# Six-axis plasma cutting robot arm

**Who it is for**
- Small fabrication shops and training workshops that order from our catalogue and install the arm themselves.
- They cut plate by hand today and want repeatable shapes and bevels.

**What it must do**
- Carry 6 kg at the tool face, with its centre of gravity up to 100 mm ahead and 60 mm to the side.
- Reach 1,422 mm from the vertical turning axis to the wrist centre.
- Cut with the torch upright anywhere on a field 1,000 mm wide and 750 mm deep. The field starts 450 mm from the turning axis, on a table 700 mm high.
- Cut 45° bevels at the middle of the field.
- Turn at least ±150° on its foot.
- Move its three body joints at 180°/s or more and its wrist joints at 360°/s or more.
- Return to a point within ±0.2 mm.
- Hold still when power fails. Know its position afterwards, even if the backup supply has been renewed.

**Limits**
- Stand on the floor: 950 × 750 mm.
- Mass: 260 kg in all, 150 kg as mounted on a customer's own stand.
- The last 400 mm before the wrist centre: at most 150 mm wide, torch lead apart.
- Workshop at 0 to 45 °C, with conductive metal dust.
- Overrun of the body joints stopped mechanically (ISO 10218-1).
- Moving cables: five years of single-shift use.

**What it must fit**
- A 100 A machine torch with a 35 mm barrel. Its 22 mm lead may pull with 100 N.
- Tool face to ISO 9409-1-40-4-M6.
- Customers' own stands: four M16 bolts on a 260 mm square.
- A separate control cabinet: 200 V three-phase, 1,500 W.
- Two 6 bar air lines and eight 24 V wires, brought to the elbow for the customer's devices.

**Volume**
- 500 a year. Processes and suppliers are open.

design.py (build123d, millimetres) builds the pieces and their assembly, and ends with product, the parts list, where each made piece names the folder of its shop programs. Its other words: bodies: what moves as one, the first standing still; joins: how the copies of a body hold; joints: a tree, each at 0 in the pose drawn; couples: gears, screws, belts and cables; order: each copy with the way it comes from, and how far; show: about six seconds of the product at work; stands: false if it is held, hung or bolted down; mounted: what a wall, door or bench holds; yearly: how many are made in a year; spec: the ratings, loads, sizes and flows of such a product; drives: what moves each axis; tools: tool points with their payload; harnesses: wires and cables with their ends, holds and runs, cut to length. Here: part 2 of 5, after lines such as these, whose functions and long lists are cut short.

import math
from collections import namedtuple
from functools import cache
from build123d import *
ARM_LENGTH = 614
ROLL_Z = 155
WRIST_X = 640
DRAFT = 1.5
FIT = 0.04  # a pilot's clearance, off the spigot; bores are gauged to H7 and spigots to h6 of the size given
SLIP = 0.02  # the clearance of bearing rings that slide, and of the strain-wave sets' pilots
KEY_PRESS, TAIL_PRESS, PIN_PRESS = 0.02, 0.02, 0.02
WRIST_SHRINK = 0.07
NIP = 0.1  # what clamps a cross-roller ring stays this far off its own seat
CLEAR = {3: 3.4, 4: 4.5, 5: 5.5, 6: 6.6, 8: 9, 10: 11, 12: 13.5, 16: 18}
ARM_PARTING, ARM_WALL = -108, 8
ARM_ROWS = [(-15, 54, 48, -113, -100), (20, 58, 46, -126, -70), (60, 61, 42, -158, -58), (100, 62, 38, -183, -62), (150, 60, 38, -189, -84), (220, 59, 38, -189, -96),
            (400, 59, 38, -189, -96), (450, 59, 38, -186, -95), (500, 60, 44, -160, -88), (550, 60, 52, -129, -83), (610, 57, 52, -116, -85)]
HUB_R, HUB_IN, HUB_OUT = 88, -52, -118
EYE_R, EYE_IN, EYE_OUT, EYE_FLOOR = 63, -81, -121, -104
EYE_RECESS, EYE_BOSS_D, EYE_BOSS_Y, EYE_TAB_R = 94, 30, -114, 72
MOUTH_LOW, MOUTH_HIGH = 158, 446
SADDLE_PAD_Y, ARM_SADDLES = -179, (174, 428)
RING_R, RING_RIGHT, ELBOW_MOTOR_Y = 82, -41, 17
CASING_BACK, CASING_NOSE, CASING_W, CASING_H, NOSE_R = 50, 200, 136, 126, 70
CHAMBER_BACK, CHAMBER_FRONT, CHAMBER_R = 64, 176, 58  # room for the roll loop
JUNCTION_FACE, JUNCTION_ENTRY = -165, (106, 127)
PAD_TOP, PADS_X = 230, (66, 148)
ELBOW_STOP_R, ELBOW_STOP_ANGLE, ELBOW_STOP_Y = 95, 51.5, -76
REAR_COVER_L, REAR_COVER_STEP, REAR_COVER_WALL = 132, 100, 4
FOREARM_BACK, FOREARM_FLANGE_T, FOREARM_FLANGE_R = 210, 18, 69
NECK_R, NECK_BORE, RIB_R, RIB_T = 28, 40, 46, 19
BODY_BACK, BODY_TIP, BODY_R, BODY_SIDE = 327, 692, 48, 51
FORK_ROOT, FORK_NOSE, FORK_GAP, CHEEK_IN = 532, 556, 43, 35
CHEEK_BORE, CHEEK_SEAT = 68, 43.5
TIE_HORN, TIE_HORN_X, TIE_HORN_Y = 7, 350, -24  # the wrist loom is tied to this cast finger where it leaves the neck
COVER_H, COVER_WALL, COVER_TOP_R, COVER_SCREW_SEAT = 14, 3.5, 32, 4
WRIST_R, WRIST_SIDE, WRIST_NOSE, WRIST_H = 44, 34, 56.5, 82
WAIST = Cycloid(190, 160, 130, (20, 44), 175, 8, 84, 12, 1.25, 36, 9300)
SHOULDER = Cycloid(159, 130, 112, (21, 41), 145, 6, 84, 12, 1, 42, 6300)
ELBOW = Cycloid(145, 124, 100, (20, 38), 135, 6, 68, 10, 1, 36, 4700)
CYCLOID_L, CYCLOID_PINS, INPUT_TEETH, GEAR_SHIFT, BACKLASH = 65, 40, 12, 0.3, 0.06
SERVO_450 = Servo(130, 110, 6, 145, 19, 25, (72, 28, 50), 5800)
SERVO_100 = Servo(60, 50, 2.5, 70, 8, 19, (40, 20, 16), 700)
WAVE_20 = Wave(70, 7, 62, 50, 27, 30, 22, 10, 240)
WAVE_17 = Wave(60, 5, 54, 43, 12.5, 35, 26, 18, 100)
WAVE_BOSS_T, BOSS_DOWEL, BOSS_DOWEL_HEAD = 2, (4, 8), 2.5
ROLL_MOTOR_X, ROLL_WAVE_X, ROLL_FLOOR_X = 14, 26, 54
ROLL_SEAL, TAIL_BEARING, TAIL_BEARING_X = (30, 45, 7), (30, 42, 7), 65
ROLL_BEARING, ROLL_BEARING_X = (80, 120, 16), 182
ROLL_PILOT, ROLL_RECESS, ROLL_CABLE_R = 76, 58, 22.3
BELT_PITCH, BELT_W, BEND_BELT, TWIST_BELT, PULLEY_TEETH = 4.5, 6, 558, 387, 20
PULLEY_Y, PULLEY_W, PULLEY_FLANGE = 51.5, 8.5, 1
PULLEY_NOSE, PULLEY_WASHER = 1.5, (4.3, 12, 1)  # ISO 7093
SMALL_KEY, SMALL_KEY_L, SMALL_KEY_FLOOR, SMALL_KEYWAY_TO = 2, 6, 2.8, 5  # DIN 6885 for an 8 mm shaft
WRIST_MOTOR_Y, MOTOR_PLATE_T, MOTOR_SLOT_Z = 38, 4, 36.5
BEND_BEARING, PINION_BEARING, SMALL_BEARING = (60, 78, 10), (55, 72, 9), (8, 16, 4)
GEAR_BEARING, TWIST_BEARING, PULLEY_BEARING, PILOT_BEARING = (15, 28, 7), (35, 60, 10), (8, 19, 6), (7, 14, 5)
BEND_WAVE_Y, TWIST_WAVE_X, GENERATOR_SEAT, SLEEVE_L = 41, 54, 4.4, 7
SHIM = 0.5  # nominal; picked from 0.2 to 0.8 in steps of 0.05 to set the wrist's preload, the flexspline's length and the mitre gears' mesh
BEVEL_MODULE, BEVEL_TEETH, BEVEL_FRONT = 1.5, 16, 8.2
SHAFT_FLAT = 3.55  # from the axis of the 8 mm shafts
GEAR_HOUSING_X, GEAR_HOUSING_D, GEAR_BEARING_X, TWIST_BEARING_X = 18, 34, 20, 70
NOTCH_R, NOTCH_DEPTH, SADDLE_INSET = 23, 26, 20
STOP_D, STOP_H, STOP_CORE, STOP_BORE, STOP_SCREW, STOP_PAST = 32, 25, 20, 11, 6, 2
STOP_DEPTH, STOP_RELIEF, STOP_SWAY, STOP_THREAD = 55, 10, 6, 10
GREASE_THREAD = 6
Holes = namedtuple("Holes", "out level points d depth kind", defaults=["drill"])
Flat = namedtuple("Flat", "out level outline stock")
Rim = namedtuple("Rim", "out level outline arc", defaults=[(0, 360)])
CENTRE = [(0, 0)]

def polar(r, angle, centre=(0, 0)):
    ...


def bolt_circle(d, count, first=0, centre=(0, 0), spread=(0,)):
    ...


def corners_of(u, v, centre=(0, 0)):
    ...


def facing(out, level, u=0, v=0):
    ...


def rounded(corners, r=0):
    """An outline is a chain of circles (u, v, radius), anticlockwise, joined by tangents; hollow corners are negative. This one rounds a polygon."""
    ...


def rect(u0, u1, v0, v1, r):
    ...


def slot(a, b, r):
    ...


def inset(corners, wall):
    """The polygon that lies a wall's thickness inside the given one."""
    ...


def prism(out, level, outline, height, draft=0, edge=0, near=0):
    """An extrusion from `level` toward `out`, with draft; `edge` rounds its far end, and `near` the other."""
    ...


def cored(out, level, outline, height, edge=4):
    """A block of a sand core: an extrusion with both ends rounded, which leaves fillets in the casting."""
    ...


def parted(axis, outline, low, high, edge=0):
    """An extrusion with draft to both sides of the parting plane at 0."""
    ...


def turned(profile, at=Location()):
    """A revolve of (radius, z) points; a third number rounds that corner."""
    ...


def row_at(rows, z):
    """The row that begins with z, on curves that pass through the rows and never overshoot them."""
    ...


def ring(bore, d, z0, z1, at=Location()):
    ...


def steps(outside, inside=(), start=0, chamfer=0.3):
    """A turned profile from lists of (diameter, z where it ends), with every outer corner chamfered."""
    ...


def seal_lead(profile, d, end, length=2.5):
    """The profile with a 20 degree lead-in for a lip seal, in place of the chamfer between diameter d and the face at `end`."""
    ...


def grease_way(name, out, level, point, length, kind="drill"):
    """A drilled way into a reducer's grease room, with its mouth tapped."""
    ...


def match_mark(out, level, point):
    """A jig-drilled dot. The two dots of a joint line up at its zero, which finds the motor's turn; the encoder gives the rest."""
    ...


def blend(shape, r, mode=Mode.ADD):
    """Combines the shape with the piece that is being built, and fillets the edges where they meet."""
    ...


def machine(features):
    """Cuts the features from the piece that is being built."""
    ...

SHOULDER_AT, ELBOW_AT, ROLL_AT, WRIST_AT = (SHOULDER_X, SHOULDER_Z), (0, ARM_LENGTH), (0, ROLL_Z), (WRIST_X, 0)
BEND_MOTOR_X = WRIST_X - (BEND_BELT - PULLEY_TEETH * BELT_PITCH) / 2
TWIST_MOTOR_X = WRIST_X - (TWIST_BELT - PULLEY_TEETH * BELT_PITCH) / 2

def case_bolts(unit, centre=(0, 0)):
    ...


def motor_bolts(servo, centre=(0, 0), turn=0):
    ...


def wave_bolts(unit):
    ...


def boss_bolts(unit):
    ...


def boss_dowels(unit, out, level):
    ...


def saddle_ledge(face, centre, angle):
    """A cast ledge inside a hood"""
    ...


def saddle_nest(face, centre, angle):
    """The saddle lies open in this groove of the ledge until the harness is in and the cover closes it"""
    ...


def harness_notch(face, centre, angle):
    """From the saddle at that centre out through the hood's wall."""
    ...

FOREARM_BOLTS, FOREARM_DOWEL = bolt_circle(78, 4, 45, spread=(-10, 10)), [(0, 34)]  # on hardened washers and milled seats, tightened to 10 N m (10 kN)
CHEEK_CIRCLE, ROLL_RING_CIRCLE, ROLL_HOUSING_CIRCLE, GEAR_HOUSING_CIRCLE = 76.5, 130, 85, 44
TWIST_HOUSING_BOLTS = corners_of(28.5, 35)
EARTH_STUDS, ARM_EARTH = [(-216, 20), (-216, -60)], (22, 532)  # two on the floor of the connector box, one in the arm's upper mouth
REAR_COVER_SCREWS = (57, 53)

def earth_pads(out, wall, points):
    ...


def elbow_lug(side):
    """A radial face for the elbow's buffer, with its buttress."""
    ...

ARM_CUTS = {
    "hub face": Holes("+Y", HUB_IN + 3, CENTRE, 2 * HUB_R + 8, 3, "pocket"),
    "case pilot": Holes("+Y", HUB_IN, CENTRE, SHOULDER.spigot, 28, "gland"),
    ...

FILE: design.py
EYE_RING = (EYE_BOSS_D, EYE_RECESS, EYE_BOSS_Y, EYE_FLOOR)  # a milled ring: bore, diameter, from, to


def arm_loft(z0, z1, count, wall=0):
    """D-shaped sections: a flat outside, flanks that swell to the parting, and a rounded inside."""
    sections = []
    for k in range(count):
        z, half, flat, outer, inner = row_at(ARM_ROWS, z0 + (z1 - z0) * k / (count - 1))
        half, flat, outer, inner = half - wall, flat - wall / 2, outer + wall, inner - wall
        back = half - 22
        edges = [Edge.make_line((-flat, outer, z), (flat, outer, z)), Edge.make_line((back, inner, z), (-back, inner, z))]
        for s in (1, -1):
            deep, high = ARM_PARTING - outer, inner - ARM_PARTING
            edges.append(Edge.make_bezier((s * half, ARM_PARTING, z), (s * (half - 0.025 * deep), ARM_PARTING - 0.75 * deep, z), (s * flat, outer, z)))
            edges.append(Edge.make_bezier((s * half, ARM_PARTING, z), (s * (half - 0.03 * high), inner, z), (s * back, inner, z)))
        sections.append(Wire([edges[i] for i in (0, 2, 3, 1, 5, 4)]))
    beam = Solid.make_loft(sections)
    return beam.fillet(4 if wall else 6, beam.edges().sort_by(SortBy.LENGTH)[-6:].sort_by(Axis.Y)[:2])


def arm_boss(r, outer, inner, at):
    """The hub or the eye, with draft to both sides of the parting."""
    return turned([(0, outer), (r - 0.3, outer, 5), (r, ARM_PARTING, 30), (r - 0.027 * (inner - ARM_PARTING), inner), (0, inner)], at)


def arm_eye(extra=0):
    return arm_boss(EYE_R, EYE_OUT, EYE_IN + 2.5 + extra, facing("+Y", 0, *ELBOW_AT) * Rot(0, 0, -135))


@cache
def arm_skin():
    with BuildPart() as part:
        add(arm_loft(ARM_ROWS[0][0], ARM_ROWS[-1][0], 26))
        for side in (1, -1):
            blend(Pos(0, ARM_PARTING, 0) * parted("Y", elbow_lug(side), -4, 25, 2.5), 3)
        blend(arm_eye(20), 6)
        blend(arm_boss(HUB_R, HUB_OUT, HUB_IN + 22.5, facing("+Y", 0) * Rot(0, 0, 90)), 6)
        blend(prism("+Y", ARM_PARTING, rounded([(-30, 48), (30, 48), (59, 101), (40, 114), (-40, 114), (-59, 101)], 4), 70, DRAFT, 1.5, 2), 4)  # shoulder stop pad
        for angle in (0, 90):  # tabs for the match marks
            blend(Pos(0, ARM_PARTING, ARM_LENGTH) * Rot(0, angle, 0) * parted("Y", rect(-EYE_TAB_R, 12 - EYE_R, -8, 8, 4), -4, 25, 2.5), 3)
        add(ring(0, 2 * EYE_R + 20, EYE_IN + 2.5, 0, facing("+Y", 0, *ELBOW_AT)), mode=Mode.SUBTRACT)
        add(turned([(0, 0), (125, 0), (125, HUB_IN - 2), (HUB_R, HUB_IN - 2, 3), (HUB_R - 1, HUB_IN + 2.5), (62.5, HUB_IN + 2.5), (59.5, HUB_OUT + 14, 8), (0, HUB_OUT + 14)],
                   facing("+Y", 0) * Rot(0, 0, 90)), mode=Mode.SUBTRACT)
    return part.part


@cache
def arm_room():
    """The cable way through the arm, with a mouth at each end."""
    with BuildPart() as part:
        add(arm_loft(120, 510, 14, ARM_WALL))
        fillet(part.faces().filter_by(Plane.XY).edges(), 3)
        for z in ARM_SADDLES:  # pads for the saddles
            add(prism("-Y", SADDLE_PAD_Y, rect(-50, 50, z - 8, z + 8, 3), 6, -60), mode=Mode.SUBTRACT)
        add(prism("-Y", HUB_OUT - 0.5, slot((0, 10), (0, MOUTH_LOW - 27), 25), 80, near=5))
        add(prism("-Y", ARM_PARTING - 4, [(0, MOUTH_HIGH + 27, 27), (0, 560, 45)], 85, near=5) - arm_eye())
        add(earth_pads("-Y", ARM_PARTING - 4, [ARM_EARTH]), mode=Mode.SUBTRACT)
    return part.part


def make_lower_arm():
    with BuildPart() as part:
        add(arm_skin())
        add(arm_room(), mode=Mode.SUBTRACT)
        add(ring(*EYE_RING, facing("+Y", 0, *ELBOW_AT)), mode=Mode.SUBTRACT)
        machine(ARM_CUTS)
    return part.part


# ---------------------------------------------------------------- elbow casing: cast aluminium

JUNCTION = [(138, 92.5), (185, 92.5), (185, 217.5), (69, 217.5), (69, 161.5)]
JUNCTION_SCREWS = [inset(JUNCTION, 10.5)[k] for k in (1, 2, 3)]
JUNCTION_SADDLE = polar(SADDLE_INSET, 45, JUNCTION_ENTRY)
ELBOW_STOP = polar(ELBOW_STOP_R, ELBOW_STOP_ANGLE)
ROLL_LEAD_WAY, ELBOW_LEAD_WAY = (-42, ROLL_Z + 37), (88, ROLL_Z + 46)
ROLL_BEARING_FRONT = ROLL_BEARING_X + ROLL_BEARING[2]
ROLL_GREASE_X = ROLL_BEARING_X + ROLL_BEARING[2] / 2  # over the grease groove of the outer ring
ROLL_PORT_X, ROLL_PORTS = 59, [(24, ROLL_Z - 18), (-24, ROLL_Z + 18)]  # grease inlet and vent of the roll gear
ROLL_SEAL_BACK, TAIL_BOSS_X = TAIL_BEARING_X - 1, TAIL_BEARING_X + TAIL_BEARING[2] + 3


def user_pad(x):
    """A pad for the user's equipment: two bosses and a bar between them; the front one has a nose."""
    nose = [(x + 12, -11, -4), (x + 24, 0, 7), (x + 12, 11, -4)] * (x == PADS_X[1])
    return [(x, -34, 13), (x + 16, -19, -8), *nose, (x + 16, 19, -8), (x, 34, 13), (x - 16, 19, -8), (x - 16, -19, -8)]


CASING_CUTS = {
    "motor face": Holes("+Y", ELBOW_MOTOR_Y + 3, CENTRE, 168, 3, "pocket"),
    "motor face edge": Rim("+Y", ELBOW_MOTOR_Y, [(0, 0, RING_R - 0.6)], (80, 300)),  # where the ring stands free of the web
    "motor pilot": Holes("+Y", ELBOW_MOTOR_Y, CENTRE, SERVO_450.spigot, 38, "gland"),
    "motor bolts": Holes("+Y", ELBOW_MOTOR_Y, motor_bolts(SERVO_450), 8, 16, "tap"),
    "elbow lead way": Holes("+Y", CASING_W / 2, [ELBOW_LEAD_WAY], 16, 12),
    "case face": Holes("-Y", RING_RIGHT - 3, CENTRE, 150, 3, "pocket"),
    "case pilot": Holes("-Y", RING_RIGHT, CENTRE, ELBOW.spigot, 22, "gland"),
    "case bolts": Holes("-Y", RING_RIGHT, case_bolts(ELBOW), 6, 14, "tap"),
    "stop socket": Holes("-Y", ELBOW_STOP_Y, [ELBOW_STOP], STOP_CORE, STOP_DEPTH, "seat"),
    "stop screw": Holes("-Y", ELBOW_STOP_Y + STOP_DEPTH, [ELBOW_STOP], STOP_SCREW, STOP_THREAD + 2, "tap"),
    "junction face": Flat("-Y", JUNCTION_FACE, rect(55, 200, 80, 230, 10), 4),
    "harness notch": harness_notch(JUNCTION_FACE, JUNCTION_SADDLE, 225),
    "saddle nest": saddle_nest(JUNCTION_FACE, JUNCTION_SADDLE, 45),
    "junction screws": Holes("-Y", JUNCTION_FACE, JUNCTION_SCREWS, 4, 8, "tap"),
    "nose": Flat("+X", CASING_NOSE, rect(-85, 85, ROLL_Z - 85, ROLL_Z + 85, 10), 5),
    "nose edge": Rim("+X", CASING_NOSE, [(*ROLL_AT, NOSE_R)]),
    "bearing seat": Holes("+X", CASING_NOSE, [ROLL_AT], ROLL_BEARING[1], CASING_NOSE - ROLL_BEARING_X, "seat"),
    "bearing shoulder": Holes("+X", ROLL_BEARING_X, [ROLL_AT], 111, 7, "pocket"),
    "ring screws": Holes("+X", CASING_NOSE, bolt_circle(ROLL_RING_CIRCLE, 8, 22.5, ROLL_AT), 4, 10, "tap"),
    "back": Flat("-X", CASING_BACK, rect(-82, 82, ROLL_Z - 68, ROLL_Z + 80, 10), 8),
    "housing pilot": Holes("-X", CASING_BACK, [ROLL_AT], ROLL_PILOT, ROLL_FLOOR_X - CASING_BACK, "seat"),
    "seal seat": Holes("-X", ROLL_FLOOR_X, [ROLL_AT], ROLL_SEAL[1], ROLL_SEAL_BACK - ROLL_FLOOR_X, "seat"),
    "tail bearing seat": Holes("-X", ROLL_SEAL_BACK, [ROLL_AT], TAIL_BEARING[1] - TAIL_PRESS, TAIL_BEARING[2] + 1, "seat"),
    "shaft way": Holes("-X", TAIL_BEARING_X + TAIL_BEARING[2], [ROLL_AT], 39, 4, "pocket"),
    "roll ports": Holes("-X", ROLL_FLOOR_X, ROLL_PORTS, 6, ROLL_PORT_X - ROLL_FLOOR_X + 1, "pocket"),
    "housing screws": Holes("-X", CASING_BACK, bolt_circle(ROLL_HOUSING_CIRCLE, 4, 0, ROLL_AT), 4, 9, "tap"),
    "cover screws": Holes("-X", CASING_BACK, corners_of(*REAR_COVER_SCREWS, ROLL_AT), 4, 8, "tap"),
    "roll lead way": Holes("-X", CASING_BACK, [ROLL_LEAD_WAY], 16, CHAMBER_BACK - CASING_BACK),
    "clip": Holes("+X", CHAMBER_BACK, [(0, ROLL_Z + 33)], 4, 6, "tap"),
    "pads": Flat("+Z", PAD_TOP, rect(40, 184, -60, 60, 10), 5),
    "rear pad edge": Rim("+Z", PAD_TOP, user_pad(PADS_X[0])),
    "front pad edge": Rim("+Z", PAD_TOP, user_pad(PADS_X[1])),
    "pad holes": Holes("+Z", PAD_TOP, [(x, y) for x in PADS_X for y in (-34, 34)], 6, 10, "tap"),
    "grease inlet": Holes("+Y", NOSE_R, [(ROLL_GREASE_X, ROLL_Z)], GREASE_THREAD, 11, "thread"),
    "grease vent": Holes("+Z", ROLL_Z + NOSE_R, [(ROLL_GREASE_X, 0)], 5, 11, "thread"),
    **grease_way("elbow grease outlet", "-X", -RING_R, (-5, 0), 28),
    **grease_way("roll gear inlet", "+Y", CASING_W / 2, (ROLL_PORT_X, ROLL_PORTS[0][1]), CASING_W / 2 - ROLL_PORTS[0][0], "blind"),
    **grease_way("roll gear vent", "-Y", -CASING_W / 2, (ROLL_PORT_X, ROLL_PORTS[1][1]), CASING_W / 2 + ROLL_PORTS[1][0], "blind"),
    "elbow mark": match_mark("-X", 0.8 - RING_R, (RING_RIGHT + 5, 0)),
    "roll mark": match_mark("+Z", ROLL_Z + NOSE_R, (CASING_NOSE - 3, 0)),
}


@cache
def casing_skin():
    w, low, high = CASING_W / 2, ROLL_Z - CASING_H / 2, ROLL_Z + CASING_H / 2
    body = prism("+X", 0, rounded([(-w, low), (0, low - 2, 200), (w, low), (w, high), (0, high + 2, 200), (-w, high)], 14), 240)
    with BuildPart() as web:
        add(parted("Y", [(0, 0, RING_R), (166, 101, 8), (160, 130, 8), (62, 130, 8), (44, 84, -10)], RING_RIGHT - 2, ELBOW_MOTOR_Y + 2, 3))
        blend(prism("+Y", 10, rounded([(102, 14), (170, 98), (158, 122), (60, 122), (60, 77)], 8), 52, DRAFT, 5), 4)  # gusset beside the motor
    with BuildPart() as part:
        add(body)
        blend(web.part, 4)
        blend(prism("-Y", -50, rounded(JUNCTION, 12), -50 - JUNCTION_FACE + 3, DRAFT), 4)  # junction box
        for x in PADS_X:
            blend(prism("+Z", high - 4, user_pad(x), PAD_TOP + 8 - high), 3)
        blend(prism("-Y", 0, slot(ELBOW_STOP, polar(36, ELBOW_STOP_ANGLE, ELBOW_STOP), 18.5), -ELBOW_STOP_Y, DRAFT, 2, 6), 3)  # stop boss, ribbed to the body
        add(parted("Y", rect(CASING_BACK - 4, 188.5, 60, 250, 8), -175, 100) + prism("+Y", -100, rect(-100, 180, -100, low - 2.2, 1), 200), mode=Mode.INTERSECT)  # the body's two ends
        add(body & turned([(0, 180), (100, 180), (100, 186), (NOSE_R - 0.1, 187.5, 4), (NOSE_R - 0.1, 195), (0, 195)], facing("+X", 0, *ROLL_AT)))  # fillet round the nose
        add(ring(0, 2 * NOSE_R, 160, 210, facing("+X", 0, *ROLL_AT)) & parted("Y", rect(184, CASING_NOSE + 4, 60, 250, 4), -80, 80))
        add(turned([(0, -50), (53.5, -50), (51, 0), (52.5, 25), (0, 25)], facing("+Y", 0)), mode=Mode.SUBTRACT)
    return part.part


@cache
def casing_room():
    """The roll chamber, the junction box and the hollow of the web, joined by windows"""
    with BuildPart() as part:
        add(turned([(0, CHAMBER_BACK), (CHAMBER_R, CHAMBER_BACK, 4), (CHAMBER_R, CHAMBER_FRONT, 4), (53, CHAMBER_FRONT), (53, 210), (0, 210)],
                   facing("+X", 0, *ROLL_AT)))
        add(cored("-Y", 57, rect(CHAMBER_BACK, 104, ROLL_Z + 22, ROLL_Z + 56, 4), 114, 3))
        add(prism("-Y", -40, rect(80, 112, ROLL_Z + 18, ROLL_Z + 52, 6), 40))
        add(cored("-Y", -66, rounded(inset(JUNCTION, 8), 6), 87))
        add(prism("-Y", -140, rounded(inset(JUNCTION, 14), 12), 35))
        add(cored("+Y", -33, rounded([(88, 2), (150, 86), (78, 86), (74, 46)], 5), 42))
        add(cored("+Y", 0, rounded([(103, 30), (147, 84), (67, 84)], 5), 52))
        add(prism("+Z", 80, rect(84, 128, -14, 14, 5), 22))
        add(ring(0, 54, CHAMBER_BACK - 1, TAIL_BOSS_X, facing("+X", 0, *ROLL_AT)), mode=Mode.SUBTRACT)  # boss of the tail bearing
        add(saddle_ledge(JUNCTION_FACE, polar(-5, 45, JUNCTION_SADDLE), 45), mode=Mode.SUBTRACT)
    return part.part


def make_elbow_casing():
    with BuildPart() as part:
        add(casing_skin())
        add(casing_room(), mode=Mode.SUBTRACT)
        machine(CASING_CUTS)
    return part.part


REAR_COVER_CUTS = {
    "joint face": Flat("-Z", 0, rect(-85, 85, -80, 80, 10), 3),
    "screws": Holes("-Z", 0, corners_of(*REAR_COVER_SCREWS), CLEAR[4], 6),
}
REAR_PLUG_AT = Pos(26, -23, CASING_BACK) * Rot(0, 0, -37) * Rot(0, -2, 0) * facing("+X", 36.2)  # on the lower right shoulder of the hood
REAR_PLUG = Holes("+Z", 0, CENTRE, 12, 8)  # to look for grease that has passed the roll motor's seal


def rear_cover_hood(wall=0):
    """The hood with its stepped end; with a wall, the room inside it."""
    w, h = CASING_W / 2 - 4 - wall, CASING_H / 2 - 2 - wall
    return (prism("+Z", -2, rect(-w, w, -h, h, 38 - wall), REAR_COVER_STEP + 2 - wall, 2, 1.2)
            + prism("+Z", -2, rect(1.5 - w, w - 1.5, 1.5 - h, h - 1.5, 36.5 - wall), REAR_COVER_L + 2 - wall, 2, 16 - wall))


def rear_cover_skin():
    w, h = CASING_W / 2, CASING_H / 2
    with BuildPart() as part:
        add(ring(0, 4 * w, -2, 6))
        blend(rear_cover_hood(), 2)
        add(prism("+Z", -2, rect(-w, w, -h, h, 14), REAR_COVER_L + 4, DRAFT), mode=Mode.INTERSECT)
        for ribs in (rect(-24, 24, 0.5 - h, h - 0.5, 6), rect(2.5 - w, w - 2.5, -21, 21, 6)):
            add(prism("+Z", -2, ribs, REAR_COVER_STEP - 2, 2, 1.2))
    return part.part


def make_rear_cover():
    with BuildPart() as part:
        add(rear_cover_skin())
        add(rear_cover_hood(REAR_COVER_WALL), mode=Mode.SUBTRACT)
        machine(REAR_COVER_CUTS)
        add(REAR_PLUG_AT * ring(0, REAR_PLUG.d, -REAR_PLUG.depth, 1), mode=Mode.SUBTRACT)
    return part.part


# ---------------------------------------------------------------- forearm, its covers and the wrist body: cast aluminium

BODY_ENDS = (BODY_BACK + BODY_R, 0), (BODY_TIP - BODY_R, 0)
COVER_RIM = BODY_R - 5.5
COVER_SCREWS = [(BODY_ENDS[0][0] - COVER_RIM, 0, 180), (447, COVER_RIM, 90), (561, COVER_RIM, 90), (BODY_ENDS[1][0] + COVER_RIM, 0, 0), (561, -COVER_RIM, -90), (447, -COVER_RIM, -90)]
FORK_SCREWS = COVER_SCREWS[2::2]
FOREARM_FRONT = FOREARM_BACK + FOREARM_FLANGE_T
FOREARM_SEAT_X, SEAT_CUTTER_D, SEAT_CUTTER_W, SEAT_INNER_R = FOREARM_FRONT - 1.6, 100, 6, 31.4


def cheek_cuts(out, motor_x):
    way = 1 if out == "+Y" else -1
    return {
        f"cover face {out}": Flat(out, way * BODY_SIDE, rect(BODY_BACK - 12, BODY_TIP + 12, -60, 60, 10), 5),
        f"housing recess {out}": Holes(out, way * BODY_SIDE, [WRIST_AT], 85, BODY_SIDE - CHEEK_SEAT, "pocket"),
        f"housing screws {out}": Holes(out, way * CHEEK_SEAT, bolt_circle(CHEEK_CIRCLE, 4, 45, WRIST_AT), 4, CHEEK_SEAT - CHEEK_IN, "thread"),
        f"motor ledge {out}": Flat(out, way * WRIST_MOTOR_Y, rect(motor_x - 34, motor_x + 34, -42, 42, 5), BODY_SIDE - WRIST_MOTOR_Y),
        f"motor screws {out}": Holes(out, way * WRIST_MOTOR_Y, [(motor_x, MOTOR_SLOT_Z), (motor_x, -MOTOR_SLOT_Z)], 4, 9, "thread"),
        f"cover screws {out}": Holes(out, way * BODY_SIDE, [p[:2] for p in COVER_SCREWS if p not in FORK_SCREWS], 5, 9, "tap"),
        f"cover screws in the fork {out}": Holes(out, way * BODY_SIDE, [p[:2] for p in FORK_SCREWS], 5, 9, "thread"),
    }


FOREARM_CUTS = {
    **cheek_cuts("+Y", BEND_MOTOR_X), **cheek_cuts("-Y", TWIST_MOTOR_X),
    "cheek bores": Holes("+Y", CHEEK_SEAT, [WRIST_AT], CHEEK_BORE, 2 * CHEEK_SEAT + 1, "seat"),
    "between the cheeks": Holes("+Y", CHEEK_IN, [WRIST_AT], 112, 2 * CHEEK_IN, "pocket"),
    "spigot end": Holes("-X", FOREARM_BACK - 8, CENTRE, 2 * FOREARM_FLANGE_R + 8, 5, "pocket"),
    "cable mouth": Holes("-X", FOREARM_BACK - 3, CENTRE, 50, 12, "pocket"),
    "flange bolts": Holes("-X", FOREARM_BACK, FOREARM_BOLTS, CLEAR[6], FOREARM_FLANGE_T),
    "bolt seats": Holes("+X", FOREARM_SEAT_X + SEAT_CUTTER_W, bolt_circle(SEAT_CUTTER_D + 2 * SEAT_INNER_R, 4, 45), SEAT_CUTTER_D, SEAT_CUTTER_W, "pocket"),  # a side cutter reaches in between the ribs
    "dowel": Holes("-X", FOREARM_BACK, FOREARM_DOWEL, 5, 7, "seat"),
    "roll mark": match_mark("+Z", FOREARM_FLANGE_R, (FOREARM_BACK + 4, 0)),
    "bend mark": match_mark("+Z", BODY_R, (WRIST_X, -CHEEK_IN - 4)),
}
FOREARM_SPIGOT = (ROLL_RECESS - FIT, 2 * FOREARM_FLANGE_R + 8, FOREARM_BACK - 3, FOREARM_BACK)  # a milled ring: bore, diameter, from, to


def neck_section():
    """A tube with four drafted ribs."""
    flank = [(NECK_R + 0.9, -RIB_T / 2 - 4.5, -4), (RIB_R - 4.2, 4.1 - RIB_T / 2, 4)]
    rib = [*flank, (RIB_R - 40, 0, 40), *((u, -v, r) for u, v, r in flank[::-1]), (0, 0, NECK_R)]
    return [(*polar(v, angle + 90, polar(u, angle)), r) for angle in range(0, 360, 90) for u, v, r in rib]


@cache
def forearm_skin():
    with BuildPart() as part:
        add(prism("+X", FOREARM_BACK + 5, neck_section(), BODY_ENDS[0][0] - FOREARM_BACK))
        blend(turned([(0, 195), (FOREARM_FLANGE_R, 195), (FOREARM_FLANGE_R, FOREARM_FRONT + 0.5, 3), (0, FOREARM_FRONT + 4)], facing("+X", 0) * Rot(0, 0, 45)), 3)
        blend(prism("+Y", -60, slot(*BODY_ENDS, BODY_R), 120), 3.5)
        add(parted("Z", rounded([(FOREARM_BACK - 6, -90), (280, -90), (280, -BODY_SIDE - 3.5), (720, -BODY_SIDE - 3.5), (720, BODY_SIDE + 3.5), (280, BODY_SIDE + 3.5), (280, 90), (FOREARM_BACK - 6, 90)], 5),
                   -80, 80), mode=Mode.INTERSECT)  # draft on the faces that are milled
    return part.part


@cache
def forearm_rooms():
    """The motor room with the neck's bore, and the gap of the fork."""
    with BuildPart() as room:
        add(cored("+Y", -30, [(*BODY_ENDS[0], BODY_R - 7), (519, 15 - BODY_R, 8), (519, BODY_R - 15, 8)], 60))
        add(prism("+Y", -58, [(*BODY_ENDS[0], 31.5), (520, -25.5, 6), (520, 25.5, 6)], 116))
        add(ring(0, NECK_BORE, 195, BODY_BACK + 40, facing("+X", 0)))
        for x, half, length in ((BODY_BACK, TIE_HORN / 2, TIE_HORN_X + 6 - BODY_BACK), (TIE_HORN_X + 5, TIE_HORN, 5)):  # with a head that keeps the tie on
            add(prism("+X", x, rect(TIE_HORN_Y - TIE_HORN / 2, TIE_HORN_Y + TIE_HORN / 2, -half, half, 3), length), mode=Mode.SUBTRACT)
    with BuildPart() as gap:
        add(cored("+Y", -FORK_GAP, rounded([(FORK_ROOT - 16, -72), (720, -72), (720, 72), (FORK_ROOT - 16, 72), (FORK_NOSE, 12, 14), (FORK_NOSE, -12, 14)], 7), 2 * FORK_GAP, 6))
        add(prism("+Y", -60, rect(500, 730, -60, 60, 1), 120), mode=Mode.INTERSECT)
        for out in ("+Y", "-Y"):
            add(turned([(0, CHEEK_IN - 2), (BODY_R + 1, CHEEK_IN - 2), (BODY_R + 1, FORK_GAP + 0.05, 4), (BODY_R + 7, FORK_GAP + 0.05), (0, 50)], facing(out, 0, *BODY_ENDS[1])), mode=Mode.SUBTRACT)
            for x, z, _ in FORK_SCREWS:
                add(turned([(0, FORK_GAP - 1), (6, FORK_GAP - 1), (10, FORK_GAP + 1), (0, FORK_GAP + 1)], facing(out, 0, x, z)), mode=Mode.SUBTRACT)
        add(ring(0, CHEEK_BORE - 7, -58, 58, facing("+Y", 0, *WRIST_AT)))
    return room.part, gap.part


def make_forearm():
    with BuildPart() as part:
        add(forearm_skin())
        for room in forearm_rooms():
            add(room, mode=Mode.SUBTRACT)
        add(ring(*FOREARM_SPIGOT, facing("+X", 0)), mode=Mode.SUBTRACT)
        machine(FOREARM_CUTS)
    return part.part


COVER_ENDS = [(x - WRIST_X, 0) for x, _ in BODY_ENDS]
COVER_CUTS = {
    "joint face": Flat("-Z", 0, rect(BODY_BACK - WRIST_X - 12, 64, -60, 60, 10), 3),
    "screws": Holes("-Z", 0, [(x - WRIST_X, z) for x, z, _ in COVER_SCREWS], CLEAR[5], 9),
    **{f"notch {k + 1}": Flat("+Z", COVER_SCREW_SEAT, slot((x - WRIST_X, z), polar(8, a, (x - WRIST_X, z)), 5), 9) for k, (x, z, a) in enumerate(COVER_SCREWS)},
}


def side_cover_casting():
    with BuildPart() as part:
        add(prism("+Z", -2, slot(*COVER_ENDS, BODY_R), 5, 3))
        extrude(part.faces().sort_by(Axis.Z)[-1], COVER_H - 3, taper=math.degrees(math.atan2(BODY_R - COVER_TOP_R, COVER_H - 3)))
        fillet(part.faces().sort_by(Axis.Z)[-1].edges(), 4)
        add(prism("+Z", -2, slot(*COVER_ENDS, BODY_R - 9), COVER_H - COVER_WALL + 2, 38, 3), mode=Mode.SUBTRACT)
    return part.part


def make_side_cover():
    with BuildPart() as part:
        add(side_cover_casting())
        machine(COVER_CUTS)
    return part.part


BEND_BOSS_Y = BEND_WAVE_Y - WAVE_17.length
BEND_BEARING_Y, PINION_BEARING_Y = WRIST_SIDE - BEND_BEARING[2], WRIST_SIDE - PINION_BEARING[2]
BEND_SEAT, GEAR_FLANGE_T = BEND_BEARING[1] - WRIST_SHRINK, 3.5
GEAR_FLANGE_X, PILOT_BEARING_Y = TWIST_WAVE_X - 8, BEND_WAVE_Y - GENERATOR_SEAT - SLEEVE_L - PILOT_BEARING[2]

BEND_PORT_R, BEND_PORT_Y, MITRE_PORT_Y = 22, 17.5, -12
WRIST_CUTS = {
    "left face": Flat("+Y", WRIST_SIDE, rect(-60, 72, -60, 60, 10), 3),
    "bend bearing mouth": Holes("+Y", WRIST_SIDE, CENTRE, BEND_SEAT, WRIST_SIDE - BEND_BOSS_Y - WAVE_BOSS_T, "seat"),
    "boss screws": Holes("+Y", BEND_BOSS_Y, boss_bolts(WAVE_17), 4, 9.2, "tap"),
    "boss dowels": boss_dowels(WAVE_17, "+Y", BEND_BOSS_Y),
    "pilot bearing seat": Holes("+Y", BEND_BOSS_Y + WAVE_BOSS_T, CENTRE, PILOT_BEARING[1], 10, "seat"),
    "bend ports": Holes("+Y", BEND_BEARING_Y - 2, [(-BEND_PORT_R, 0), (0, -BEND_PORT_R)], 6, BEND_BEARING_Y - 1 - BEND_PORT_Y, "pocket"),
    "right face": Flat("-Y", -WRIST_SIDE, rect(-60, 72, -60, 60, 10), 3),
    "pinion bearing seat": Holes("-Y", -WRIST_SIDE, CENTRE, PINION_BEARING[1] - WRIST_SHRINK, PINION_BEARING[2], "seat"),
    "pinion bearing relief": Holes("-Y", -PINION_BEARING_Y, CENTRE, 67, 2, "pocket"),
    "gear room": Holes("-Y", 2 - PINION_BEARING_Y, CENTRE, 34, 37, "pocket"),
    "nose": Flat("+X", WRIST_NOSE, rect(-50, 50, -56, 56, 10), 4),
    "gear housing pilot": Holes("+X", WRIST_NOSE, CENTRE, WAVE_17.d, WRIST_NOSE - GEAR_FLANGE_X, "seat"),  # also takes half of the circular spline, whose other half centres the twist housing
    "gear housing way": Holes("+X", GEAR_FLANGE_X, CENTRE, GEAR_HOUSING_D + 1, GEAR_FLANGE_X - GEAR_HOUSING_X + 2, "pocket"),
    "gear way": Holes("+X", GEAR_HOUSING_X - 2, CENTRE, 27.5, GEAR_HOUSING_X - 6, "pocket"),
    "gear housing screws": Holes("+X", GEAR_FLANGE_X, bolt_circle(GEAR_HOUSING_CIRCLE, 4, 45), 4, 10, "tap"),
    "twist housing screws": Holes("+X", WRIST_NOSE, TWIST_HOUSING_BOLTS, 5, 11, "tap"),
    **grease_way("bend grease inlet", "-X", -WRIST_R - 1, (BEND_PORT_Y, 0), WRIST_R + 1 - BEND_PORT_R, "blind"),
    **grease_way("bend grease vent", "-Z", -WRIST_R - 1, (0, BEND_PORT_Y), WRIST_R + 1 - BEND_PORT_R, "blind"),
    **grease_way("mitre grease inlet", "-Z", -WRIST_R - 1, (0, MITRE_PORT_Y), 29),
    "bend mark": match_mark("+Z", WRIST_R + 0.4, (0, 4 - WRIST_SIDE)),
}
# Milled rings round the flexspline's boss: bore, diameter, from, to
WRIST_RINGS = [(WAVE_17.pilot - SLIP, BEND_SEAT, BEND_BOSS_Y, BEND_BOSS_Y + WAVE_BOSS_T), (WAVE_17.boss, BEND_SEAT, BEND_BEARING_Y, BEND_BOSS_Y),
               (WAVE_17.boss, 73, BEND_BEARING_Y - 2, BEND_BEARING_Y)]


def wrist_casting():
    with BuildPart() as part:
        add(parted("Y", [(0, 0, WRIST_R + 1), (WRIST_NOSE, 2 - WRIST_H / 2, 3), (WRIST_NOSE, WRIST_H / 2 - 2, 3)], -WRIST_SIDE - 2, WRIST_SIDE + 2))
        blend(parted("Y", rect(WRIST_NOSE - 20, WRIST_NOSE - 6, 30, WRIST_H / 2 + 5, 2), -10, 10, 1.5), 2)  # pad for the twist's setting gauge
        add(turned([(0, 1), (14, 1, 5), (14.7, 25), (30, 26, 3), (31, 40), (0, 40)], facing("-Y", 0)), mode=Mode.SUBTRACT)
    return part.part


def make_wrist_body():
    with BuildPart() as part:
        add(wrist_casting())
        for sizes in WRIST_RINGS:
            add(ring(*sizes, facing("+Y", 0)), mode=Mode.SUBTRACT)
        machine(WRIST_CUTS)
    return part.part


# ---------------------------------------------------------------- turned and milled pieces

def involute(angle):
    return math.tan(angle) - angle


def gear_sketch(module, teeth, shift):
    """A 20 degree involute gear with a tooth on +x."""
    pitch_r, pressure = module * teeth / 2, math.radians(20)
    base, root, tip = pitch_r * math.cos(pressure), pitch_r - module * (1.25 - shift), pitch_r + module * (1 + shift)
    half = (module * (math.pi / 2 + 2 * shift * math.tan(pressure)) - BACKLASH) / (2 * pitch_r) + involute(pressure)
    start = max(base, root)
    flank = [(r, math.degrees(half - involute(math.acos(base / r)))) for r in (start, (start + tip) / 2, tip)]
    with BuildSketch() as sketch:
        with BuildLine():
            for k in range(teeth):
                middle = 360 * k / teeth
                for side in (-1, 1):
                    ThreePointArc(*[polar(r, middle + side * a) for r, a in flank])
                    if root < start:
                        Line(polar(root, middle + side * flank[0][1]), polar(start, middle + side * flank[0][1]))
                ThreePointArc(*[polar(tip, middle + side * flank[2][1]) for side in (-1, 0, 1)])
                Line(polar(root, middle + flank[0][1]), polar(root, middle + 360 / teeth - flank[0][1]))
        make_face()
    return sketch.sketch


def shaft_flat(z0, z1):
    return Flat("+X", SHAFT_FLAT, rect(-9, 9, z0, z1 + 4, 3), 0.6)


def key_slot(shoulder, width=SMALL_KEY, run_out=0):
    first = shoulder + 0.5 + SMALL_KEY / 2
    return slot((0, first), (0, first + SMALL_KEY_L - SMALL_KEY + run_out), width / 2)


def key_seat(shoulder):
    """The keyway in an 8 mm shaft; it runs out through the shaft's end."""
    return Flat("+X", SMALL_KEY_FLOOR, key_slot(shoulder, SMALL_KEY - KEY_PRESS, 2), SERVO_100.shaft / 2 - SMALL_KEY_FLOOR + 0.1)


def small_key(shoulder=0):
    return prism("+X", SMALL_KEY_FLOOR, key_slot(shoulder), SMALL_KEY)


INPUT_GEAR_Z, INPUT_GEAR_L, INPUT_HUB_L, INPUT_FACE = 7, 43, 21, 9
KEY_W, KEYWAY_TO = 6, 12.3  # DIN 6885 for a 19 mm shaft


def input_gear_profile(module, bore=SERVO_450.shaft):
    seat = SERVO_450.shaft_l - INPUT_GEAR_Z
    return steps([(32, INPUT_HUB_L), (9.6 * module, INPUT_GEAR_L - INPUT_FACE), (module * (INPUT_TEETH + 2 + 2 * GEAR_SHIFT), INPUT_GEAR_L)],
                 [(bore, seat - 3), (25, seat), (CLEAR[5], INPUT_GEAR_L)], chamfer=0.2)


def input_gear(module):
    with BuildPart() as part:
        add(turned(input_gear_profile(module)))
        with BuildSketch(Plane.XY.offset(INPUT_GEAR_L - INPUT_FACE)):
            Circle(12)
            add(gear_sketch(module, INPUT_TEETH, GEAR_SHIFT), mode=Mode.SUBTRACT)
        extrude(amount=INPUT_FACE, mode=Mode.SUBTRACT)
        Box(KEYWAY_TO, KEY_W, 16, align=(Align.MIN, Align.CENTER, Align.MIN), mode=Mode.SUBTRACT)
    return part.part


def make_waist_input_gear():
    return input_gear(WAIST.module)


def make_input_gear():
    return input_gear(SHOULDER.module)


STOP_SCREW_SEAT = 10.5 - STOP_DEPTH
STOP_PIN = steps([(STOP_CORE - SLIP, STOP_H)], [(CLEAR[STOP_SCREW], STOP_SCREW_SEAT), (STOP_BORE, STOP_H)], start=-STOP_DEPTH, chamfer=0.5)
STOP_PIN[-4:-2] = [(CLEAR[STOP_SCREW] / 2, STOP_SCREW_SEAT)]  # the screw's seat keeps its edge


def make_stop_pin():
    with BuildPart() as part:
        add(turned(STOP_PIN))
    return part.part


ROLL_HOUSING_L = CASING_BACK - ROLL_MOTOR_X
ROLL_HOUSING = steps([(77, ROLL_HOUSING_L - 6), (93, ROLL_HOUSING_L), (ROLL_PILOT - SLIP, ROLL_HOUSING_L + 3.5)],
                     [(SERVO_100.spigot, ROLL_WAVE_X - ROLL_MOTOR_X), (WAVE_20.d, ROLL_HOUSING_L + 3.5)])
ROLL_HOUSING_CUTS = {
    "flange screws": Holes("+Z", ROLL_HOUSING_L, bolt_circle(ROLL_HOUSING_CIRCLE, 4), CLEAR[4], 6),
    "ring screws": Holes("+Z", ROLL_WAVE_X - ROLL_MOTOR_X, wave_bolts(WAVE_20), 3, 6, "tap"),
    "motor screws": Holes("-Z", 0, motor_bolts(SERVO_100), 4, 8, "tap"),
}


def make_roll_housing():
    with BuildPart() as part:
        add(turned(ROLL_HOUSING))
        machine(ROLL_HOUSING_CUTS)
    return part.part


ROLL_SHAFT_X = ROLL_WAVE_X + WAVE_20.length
ROLL_SHAFT_L, ROLL_HUB_Z = FOREARM_BACK - ROLL_SHAFT_X, ROLL_BEARING_X - ROLL_SHAFT_X
ROLL_TAIL, ROLL_SHOULDER = TAIL_BEARING[0] - SLIP, 90
TAIL_SHOULDER_Z = TAIL_BEARING_X + TAIL_BEARING[2] + 0.4 - ROLL_SHAFT_X  # the tail bearing floats: the shoulder stays clear of it
KEEPER_BORE, KEEPER_T, KEEPER_SCREWS, CLIP_POST_AT = 60, 8, bolt_circle(72, 12, 15), (0, 36)
ROLL_SHAFT = steps([(WAVE_20.pilot - SLIP, 0), (ROLL_TAIL, TAIL_SHOULDER_Z), (TAIL_BEARING[0] + 2, ROLL_HUB_Z - 3), (KEEPER_BORE - 0.1, ROLL_HUB_Z + NIP),
                    (ROLL_BEARING[0], ROLL_HUB_Z + ROLL_BEARING[2]), (ROLL_SHOULDER, ROLL_SHAFT_L)],
                   [(0, ROLL_SHAFT_L - 22), (ROLL_RECESS, ROLL_SHAFT_L)], start=-1.8, chamfer=0.5)
ROLL_SHAFT = seal_lead(seal_lead(ROLL_SHAFT, ROLL_TAIL, 0), ROLL_SHOULDER, ROLL_SHAFT_L)
ROLL_SHAFT_CUTS = {
    "forearm bolts": Holes("+Z", ROLL_SHAFT_L, FOREARM_BOLTS, 6, 8.5, "tap"),
    "dowel": Holes("+Z", ROLL_SHAFT_L, FOREARM_DOWEL, 5, 6, "seat"),
    "cable way": Flat("+Z", ROLL_HUB_Z - 3.5, slot((-ROLL_CABLE_R, -5), (-ROLL_CABLE_R, 5), 6.1), 9.5),  # the wrist motors' plugs pass it
    "flexspline screws": Holes("-Z", 0, boss_bolts(WAVE_20), 4, 9, "tap"),
    "boss dowels": boss_dowels(WAVE_20, "-Z", 0),
    "keeper screws": Holes("-Z", ROLL_HUB_Z + NIP, KEEPER_SCREWS, 4, 9, "tap"),
}


def make_roll_shaft():
    with BuildPart() as part:
        add(turned(ROLL_SHAFT))
        machine(ROLL_SHAFT_CUTS)
    return part.part


KEEPER = steps([(ROLL_SHOULDER, KEEPER_T)], [(KEEPER_BORE, KEEPER_T)])
KEEPER_CUTS = {"screws": Holes("-Z", 0, KEEPER_SCREWS, CLEAR[4], KEEPER_T), "clip post": Holes("-Z", 0, [CLIP_POST_AT], 4, KEEPER_T, "thread")}


def make_roll_keeper():
    with BuildPart() as part:
        add(turned(KEEPER))
        machine(KEEPER_CUTS)
    return part.part


ROLL_RING_T = 11
ROLL_RING = steps([(ROLL_BEARING[1] - FIT, CASING_NOSE - ROLL_BEARING_FRONT + NIP), (2 * NOSE_R, ROLL_RING_T)], [(106, 2), (110, ROLL_RING_T)], chamfer=0.5)
ROLL_RING_CUTS = {
    "screws": Holes("+Z", ROLL_RING_T, bolt_circle(ROLL_RING_CIRCLE, 8, 22.5), CLEAR[4], 9),
    "heads": Holes("+Z", ROLL_RING_T, bolt_circle(ROLL_RING_CIRCLE, 8, 22.5), 7.5, 4.5, "pocket"),
}


def make_roll_bearing_ring():
    with BuildPart() as part:
        add(turned(ROLL_RING))
        machine(ROLL_RING_CUTS)
    return part.part


CLIP_POST_L = 18
CLIP_POST = steps([(9, CLIP_POST_L)], [(CLEAR[4], CLIP_POST_L)])


def make_clip_post():
    with BuildPart() as part:
        add(turned(CLIP_POST))
    return part.part


CHEEK_FLANGE_T = 3


def cheek_housing(bearing):
    """The outside that both housings in the cheeks share, from the inner face of the wrist bearing."""
    bore, _, width = bearing
    seat = CHEEK_SEAT - WRIST_SIDE + width
    return [(bore - SLIP, width + SHIM), (bore + 5, width + 1), (CHEEK_BORE - SLIP, seat), (84, seat + CHEEK_FLANGE_T)]


def cheek_screws(bearing):
    top = cheek_housing(bearing)[-1][1]
    return {"screws": Holes("+Z", top, bolt_circle(CHEEK_CIRCLE, 4, 45), CLEAR[4], CHEEK_FLANGE_T), "jacking threads": Holes("+Z", top, bolt_circle(CHEEK_CIRCLE, 2), 4, CHEEK_FLANGE_T, "thread")}


BEND_RING_Z = BEND_WAVE_Y - WAVE_17.ring_t - BEND_BEARING_Y
BEND_HOUSING = steps(cheek_housing(BEND_BEARING), [(46, BEND_RING_Z), (WAVE_17.d, cheek_housing(BEND_BEARING)[-1][1])])
BEND_HOUSING_CUTS = {**cheek_screws(BEND_BEARING), "ring screws": Holes("+Z", BEND_RING_Z, wave_bolts(WAVE_17), 3, 7, "tap")}


def make_bend_housing():
    with BuildPart() as part:
        add(turned(BEND_HOUSING))
        machine(BEND_HOUSING_CUTS)
    return part.part


# Each small bearing is pressed on one ring only, and by that ring
PULLEY_SEAT_Y, COLLAR_D = PULLEY_Y - PULLEY_NOSE, 10
SMALL_SEAT_PRESS, JOURNAL_PRESS = 0.01, 0.006
JOURNAL, SLIP_SEAT = SMALL_BEARING[0] + JOURNAL_PRESS, SMALL_BEARING[0] - SLIP
OUTER_BEARING_Y = PULLEY_SEAT_Y - PULLEY_BEARING[2]
PINION_HOUSING_L = PULLEY_SEAT_Y - PINION_BEARING_Y
PINION_HOUSING = steps(cheek_housing(PINION_BEARING) + [(28, PINION_HOUSING_L)],
                       [(SMALL_BEARING[1], SMALL_BEARING[2]), (14, PINION_HOUSING_L - PULLEY_BEARING[2] - 2), (16.5, PINION_HOUSING_L - PULLEY_BEARING[2]),
                        (PULLEY_BEARING[1] - SMALL_SEAT_PRESS, PINION_HOUSING_L)])
PINION_HOUSING_CUTS = cheek_screws(PINION_BEARING)


def make_pinion_housing():
    with BuildPart() as part:
        add(turned(PINION_HOUSING))
        machine(PINION_HOUSING_CUTS)
    return part.part


INPUT_CAP_T, INPUT_CAP_L, INPUT_BEARING_Z = 5, PULLEY_Y - 0.5 - BEND_WAVE_Y, OUTER_BEARING_Y - BEND_WAVE_Y
CAP_GROOVE, CAP_CIRCLIP_T = 20, 1  # DIN 472 for a 19 mm bore
INPUT_CAP = steps([(WAVE_17.d - SLIP, INPUT_CAP_T), (28, INPUT_CAP_L)],  # lip and circlip take the wave generator's thrust both ways
                  [(46, 0.5), (PULLEY_BEARING[1], INPUT_BEARING_Z - CAP_CIRCLIP_T - 0.1), (CAP_GROOVE, INPUT_BEARING_Z), (PULLEY_BEARING[1], INPUT_BEARING_Z + PULLEY_BEARING[2]), (16.5, INPUT_CAP_L)])
INPUT_CAP_CUTS = {"screws": Holes("-Z", 0, wave_bolts(WAVE_17), CLEAR[3], INPUT_CAP_T)}


def make_bend_input_cap():
    with BuildPart() as part:
        add(turned(INPUT_CAP))
        machine(INPUT_CAP_CUTS)
    return part.part


# The bend's input shaft runs in two bearings, one on each side of the wave generator. The outer one has two contact seals, which shut the grease room off from the belt
SHAFT_END_Y, BEND_SHAFT_TAIL = WRIST_MOTOR_Y + SERVO_100.shaft_l, PILOT_BEARING_Y + NIP - BEND_WAVE_Y
BEND_SHAFT = steps([(PILOT_BEARING[0] + JOURNAL_PRESS, NIP - GENERATOR_SEAT), (SLIP_SEAT, 0), (COLLAR_D, INPUT_BEARING_Z), (JOURNAL, PULLEY_SEAT_Y - BEND_WAVE_Y),
                    (SLIP_SEAT, SHAFT_END_Y - BEND_WAVE_Y)], start=BEND_SHAFT_TAIL)
BEND_SHAFT_CUTS = {
    "keyway": key_seat(PULLEY_SEAT_Y - BEND_WAVE_Y),
    "pulley screw": Holes("+Z", SHAFT_END_Y - BEND_WAVE_Y, CENTRE, 4, 8.5, "tap"),
    "generator flat": shaft_flat(-GENERATOR_SEAT - 4, -4),
    "end screw": Holes("-Z", BEND_SHAFT_TAIL, CENTRE, 4, 9, "tap"),
}


def make_bend_input_shaft():
    with BuildPart() as part:
        add(turned(BEND_SHAFT))
        machine(BEND_SHAFT_CUTS)
    return part.part


GENERATOR_SLEEVE = steps([(9, 1), (11, SLEEVE_L)], [(7.1, SLEEVE_L)], chamfer=0.15)


def make_generator_sleeve():
    with BuildPart() as part:
        add(turned(GENERATOR_SLEEVE))
    return part.part


# Between the inner rings of the bevel pinion's bearings, so that the pulley's screw doesn't pull through their balls
SPACER_L = OUTER_BEARING_Y - PINION_BEARING_Y - SMALL_BEARING[2]
PULLEY_SPACER = steps([(11, SPACER_L)], [(8.1, SPACER_L)], chamfer=0.15)


def make_pulley_spacer():
    with BuildPart() as part:
        add(turned(PULLEY_SPACER))
    return part.part


# S4.5M tooth form: each flank is an arc of one tooth width, struck from the pitch line at the other flank
TOOTH_W, TOOTH_H, PITCH_LINE, GROOVE_PLAY = 2.93, 1.71, 0.38, 0.05
GROOVE_DEPTH, GROOVE_ROOT_R, GROOVE_LIP_R, GROOVE_LIP_ANGLE = 2.04, 0.8, 0.45, 7.85
PULLEY_R = round(PULLEY_TEETH * BELT_PITCH / (2 * math.pi) - PITCH_LINE, 2)
# Each pulley is keyed, and an end screw (2.5 kN) clamps its nose to a shoulder or a bearing's inner ring. The two of a belt have their flanges on opposite sides
PULLEY_HUB = SHAFT_END_Y + 2 * NIP - PULLEY_Y
PULLEY, MOTOR_PULLEY = (steps([(11.4, 0.4 - PULLEY_NOSE), (15.5, 0), *rim], [(SERVO_100.shaft, PULLEY_HUB), (PULLEY_WASHER[1] + 1, PULLEY_W)], start=-PULLEY_NOSE, chamfer=0.2)
                        for rim in ([(32, PULLEY_FLANGE), (2 * PULLEY_R, PULLEY_W)], [(2 * PULLEY_R, PULLEY_W - PULLEY_FLANGE), (32, PULLEY_W)]))
GROOVE_SIDE = [(*polar(PULLEY_R + 0.9, 8.8), GROOVE_ROOT_R), (*polar(PULLEY_R - GROOVE_LIP_R, GROOVE_LIP_ANGLE), -GROOVE_LIP_R), (PULLEY_R + PITCH_LINE, -TOOTH_W / 2, TOOTH_W + GROOVE_PLAY)]
PULLEY_GROOVE = [*GROOVE_SIDE, (PULLEY_R - GROOVE_DEPTH + GROOVE_ROOT_R, 0, GROOVE_ROOT_R), *[(u, -v, r) for u, v, r in GROOVE_SIDE[::-1]]]


def toothed_pulley(profile, teeth_from):
    with BuildPart() as part:
        add(turned(profile))
        groove = prism("+Z", teeth_from, PULLEY_GROOVE, PULLEY_W - PULLEY_FLANGE)
        with PolarLocations(0, PULLEY_TEETH):
            add(groove, mode=Mode.SUBTRACT)
        Box(SMALL_KEYWAY_TO, SMALL_KEY, 2 * PULLEY_W, align=(Align.MIN, Align.CENTER, Align.CENTER), mode=Mode.SUBTRACT)
    return part.part


def make_pulley():
    return toothed_pulley(PULLEY, PULLEY_FLANGE)


def make_motor_pulley():
    return toothed_pulley(MOTOR_PULLEY, 0)


# Mitre gears with stub teeth; the apex of the cones is the origin
CONE = BEVEL_MODULE * BEVEL_TEETH / math.sqrt(2)
BEVEL_TIP, BEVEL_ROOT, BEVEL_BACKLASH = 0.8 * BEVEL_MODULE, -BEVEL_MODULE, 0.16


def on_cone(across, height, scale=1.0):
    """A point of the heel's section, `height` above the pitch cone, drawn toward the apex by `scale`."""
    return Vector((CONE + height) / math.sqrt(2), across, (CONE - height) / math.sqrt(2)) * scale


def bevel_flank():
    """Root, pitch and top points of one flank of a tooth gap at the heel: across, height."""
    pressure, points = math.radians(20), []
    for r in (CONE + BEVEL_ROOT, CONE, CONE + BEVEL_TIP + 0.5):
        angle = (math.pi * BEVEL_MODULE / 2 + BEVEL_BACKLASH) / (2 * CONE) + involute(math.acos(min(CONE * math.cos(pressure) / r, 1))) - involute(pressure)
        points.append((r * math.sin(angle), r * math.cos(angle) - CONE))
    return points


def bevel_profile(shaft):
    heel, back = on_cone(0, BEVEL_TIP), on_cone(0, BEVEL_ROOT - 1)
    head = [(0, BEVEL_FRONT), (heel.X * BEVEL_FRONT / heel.Z, BEVEL_FRONT), (heel.X, heel.Z), (back.X, back.Z)]
    return [(round(r, 3), round(z, 3)) for r, z in head + [(shaft[0][0] / 2, back.Z)]] + steps(shaft, start=back.Z)[2:-1]


def bevel_gaps():
    sections = []
    for scale in (0.5, 1.15):
        left, right = ([on_cone(side * across, height, scale) for across, height in bevel_flank()] for side in (1, -1))
        sections.append(Wire([Edge.make_three_point_arc(*left), Edge.make_line(left[2], right[2]), Edge.make_three_point_arc(*right[::-1]), Edge.make_line(right[0], left[0])]))
    gap = Solid.make_loft(sections, ruled=True)
    return [Rot(0, 0, 360 * k / BEVEL_TEETH) * gap for k in range(BEVEL_TEETH)]


BEVEL_PINION = bevel_profile([(COLLAR_D, PINION_BEARING_Y - SHIM), (JOURNAL, PINION_BEARING_Y + SMALL_BEARING[2]), (SLIP_SEAT, SHAFT_END_Y)])
BEVEL_PINION_CUTS = {"keyway": key_seat(PULLEY_SEAT_Y), "pulley screw": Holes("+Z", SHAFT_END_Y, CENTRE, 4, 8.5, "tap")}


def make_bevel_pinion():
    with BuildPart() as part:
        add(turned(BEVEL_PINION))
        add(bevel_gaps(), mode=Mode.SUBTRACT)
        machine(BEVEL_PINION_CUTS)
    return part.part


NUT_X, NUT_L, NUT_THREAD = GEAR_BEARING_X + 2 * GEAR_BEARING[2], 8, 12  # M12 x 1
GEAR_END = TWIST_WAVE_X + GENERATOR_SEAT - 2 * NIP  # the shaft ends inside the wave generator's hub, so that the end washer clamps the hub
BEVEL_GEAR = bevel_profile([(18, GEAR_BEARING_X - SHIM), (GEAR_BEARING[0], NUT_X - 0.3), (10.4, NUT_X + 1.7), (NUT_THREAD, NUT_X + NUT_L + 1), (10.4, TWIST_WAVE_X), (SLIP_SEAT, GEAR_END)])
BEVEL_GEAR_CUTS = {"generator flat": shaft_flat(TWIST_WAVE_X, GEAR_END), "end screw": Holes("+Z", GEAR_END, CENTRE, 4, 9, "tap")}


def make_bevel_gear():
    with BuildPart() as part:
        add(turned(BEVEL_GEAR))
        add(bevel_gaps(), mode=Mode.SUBTRACT)
        machine(BEVEL_GEAR_CUTS)
    return part.part


BEARING_NUT = steps([(19, NUT_L)], [(NUT_THREAD, NUT_L)], chamfer=0.2)
BEARING_NUT_CUTS = {"key slot": Flat("+Z", NUT_L - 1.5, slot((-12, 0), (12, 0), 2), 1.5)}


def make_bearing_nut():
    with BuildPart() as part:
        add(turned(BEARING_NUT))
        machine(BEARING_NUT_CUTS)
    return part.part


GEAR_HOUSING_L, CIRCLIP_GROOVE, CIRCLIP_T = GEAR_FLANGE_X + GEAR_FLANGE_T - GEAR_HOUSING_X, 29.4, 1.2  # DIN 472 for a 28 mm bore
GEAR_HOUSING = steps([(GEAR_HOUSING_D, GEAR_HOUSING_L - GEAR_FLANGE_T), (WAVE_17.d - SLIP, GEAR_HOUSING_L)],
                     [(24, GEAR_BEARING_X - GEAR_HOUSING_X), (GEAR_BEARING[1], NUT_X - GEAR_HOUSING_X), (CIRCLIP_GROOVE, NUT_X - GEAR_HOUSING_X + 1.3), (GEAR_BEARING[1], GEAR_HOUSING_L)])
GEAR_HOUSING_CUTS = {"screws": Holes("+Z", GEAR_HOUSING_L, bolt_circle(GEAR_HOUSING_CIRCLE, 4, 45), CLEAR[4], GEAR_FLANGE_T)}


def make_gear_housing():
    with BuildPart() as part:
        add(turned(GEAR_HOUSING))
        machine(GEAR_HOUSING_CUTS)
    return part.part
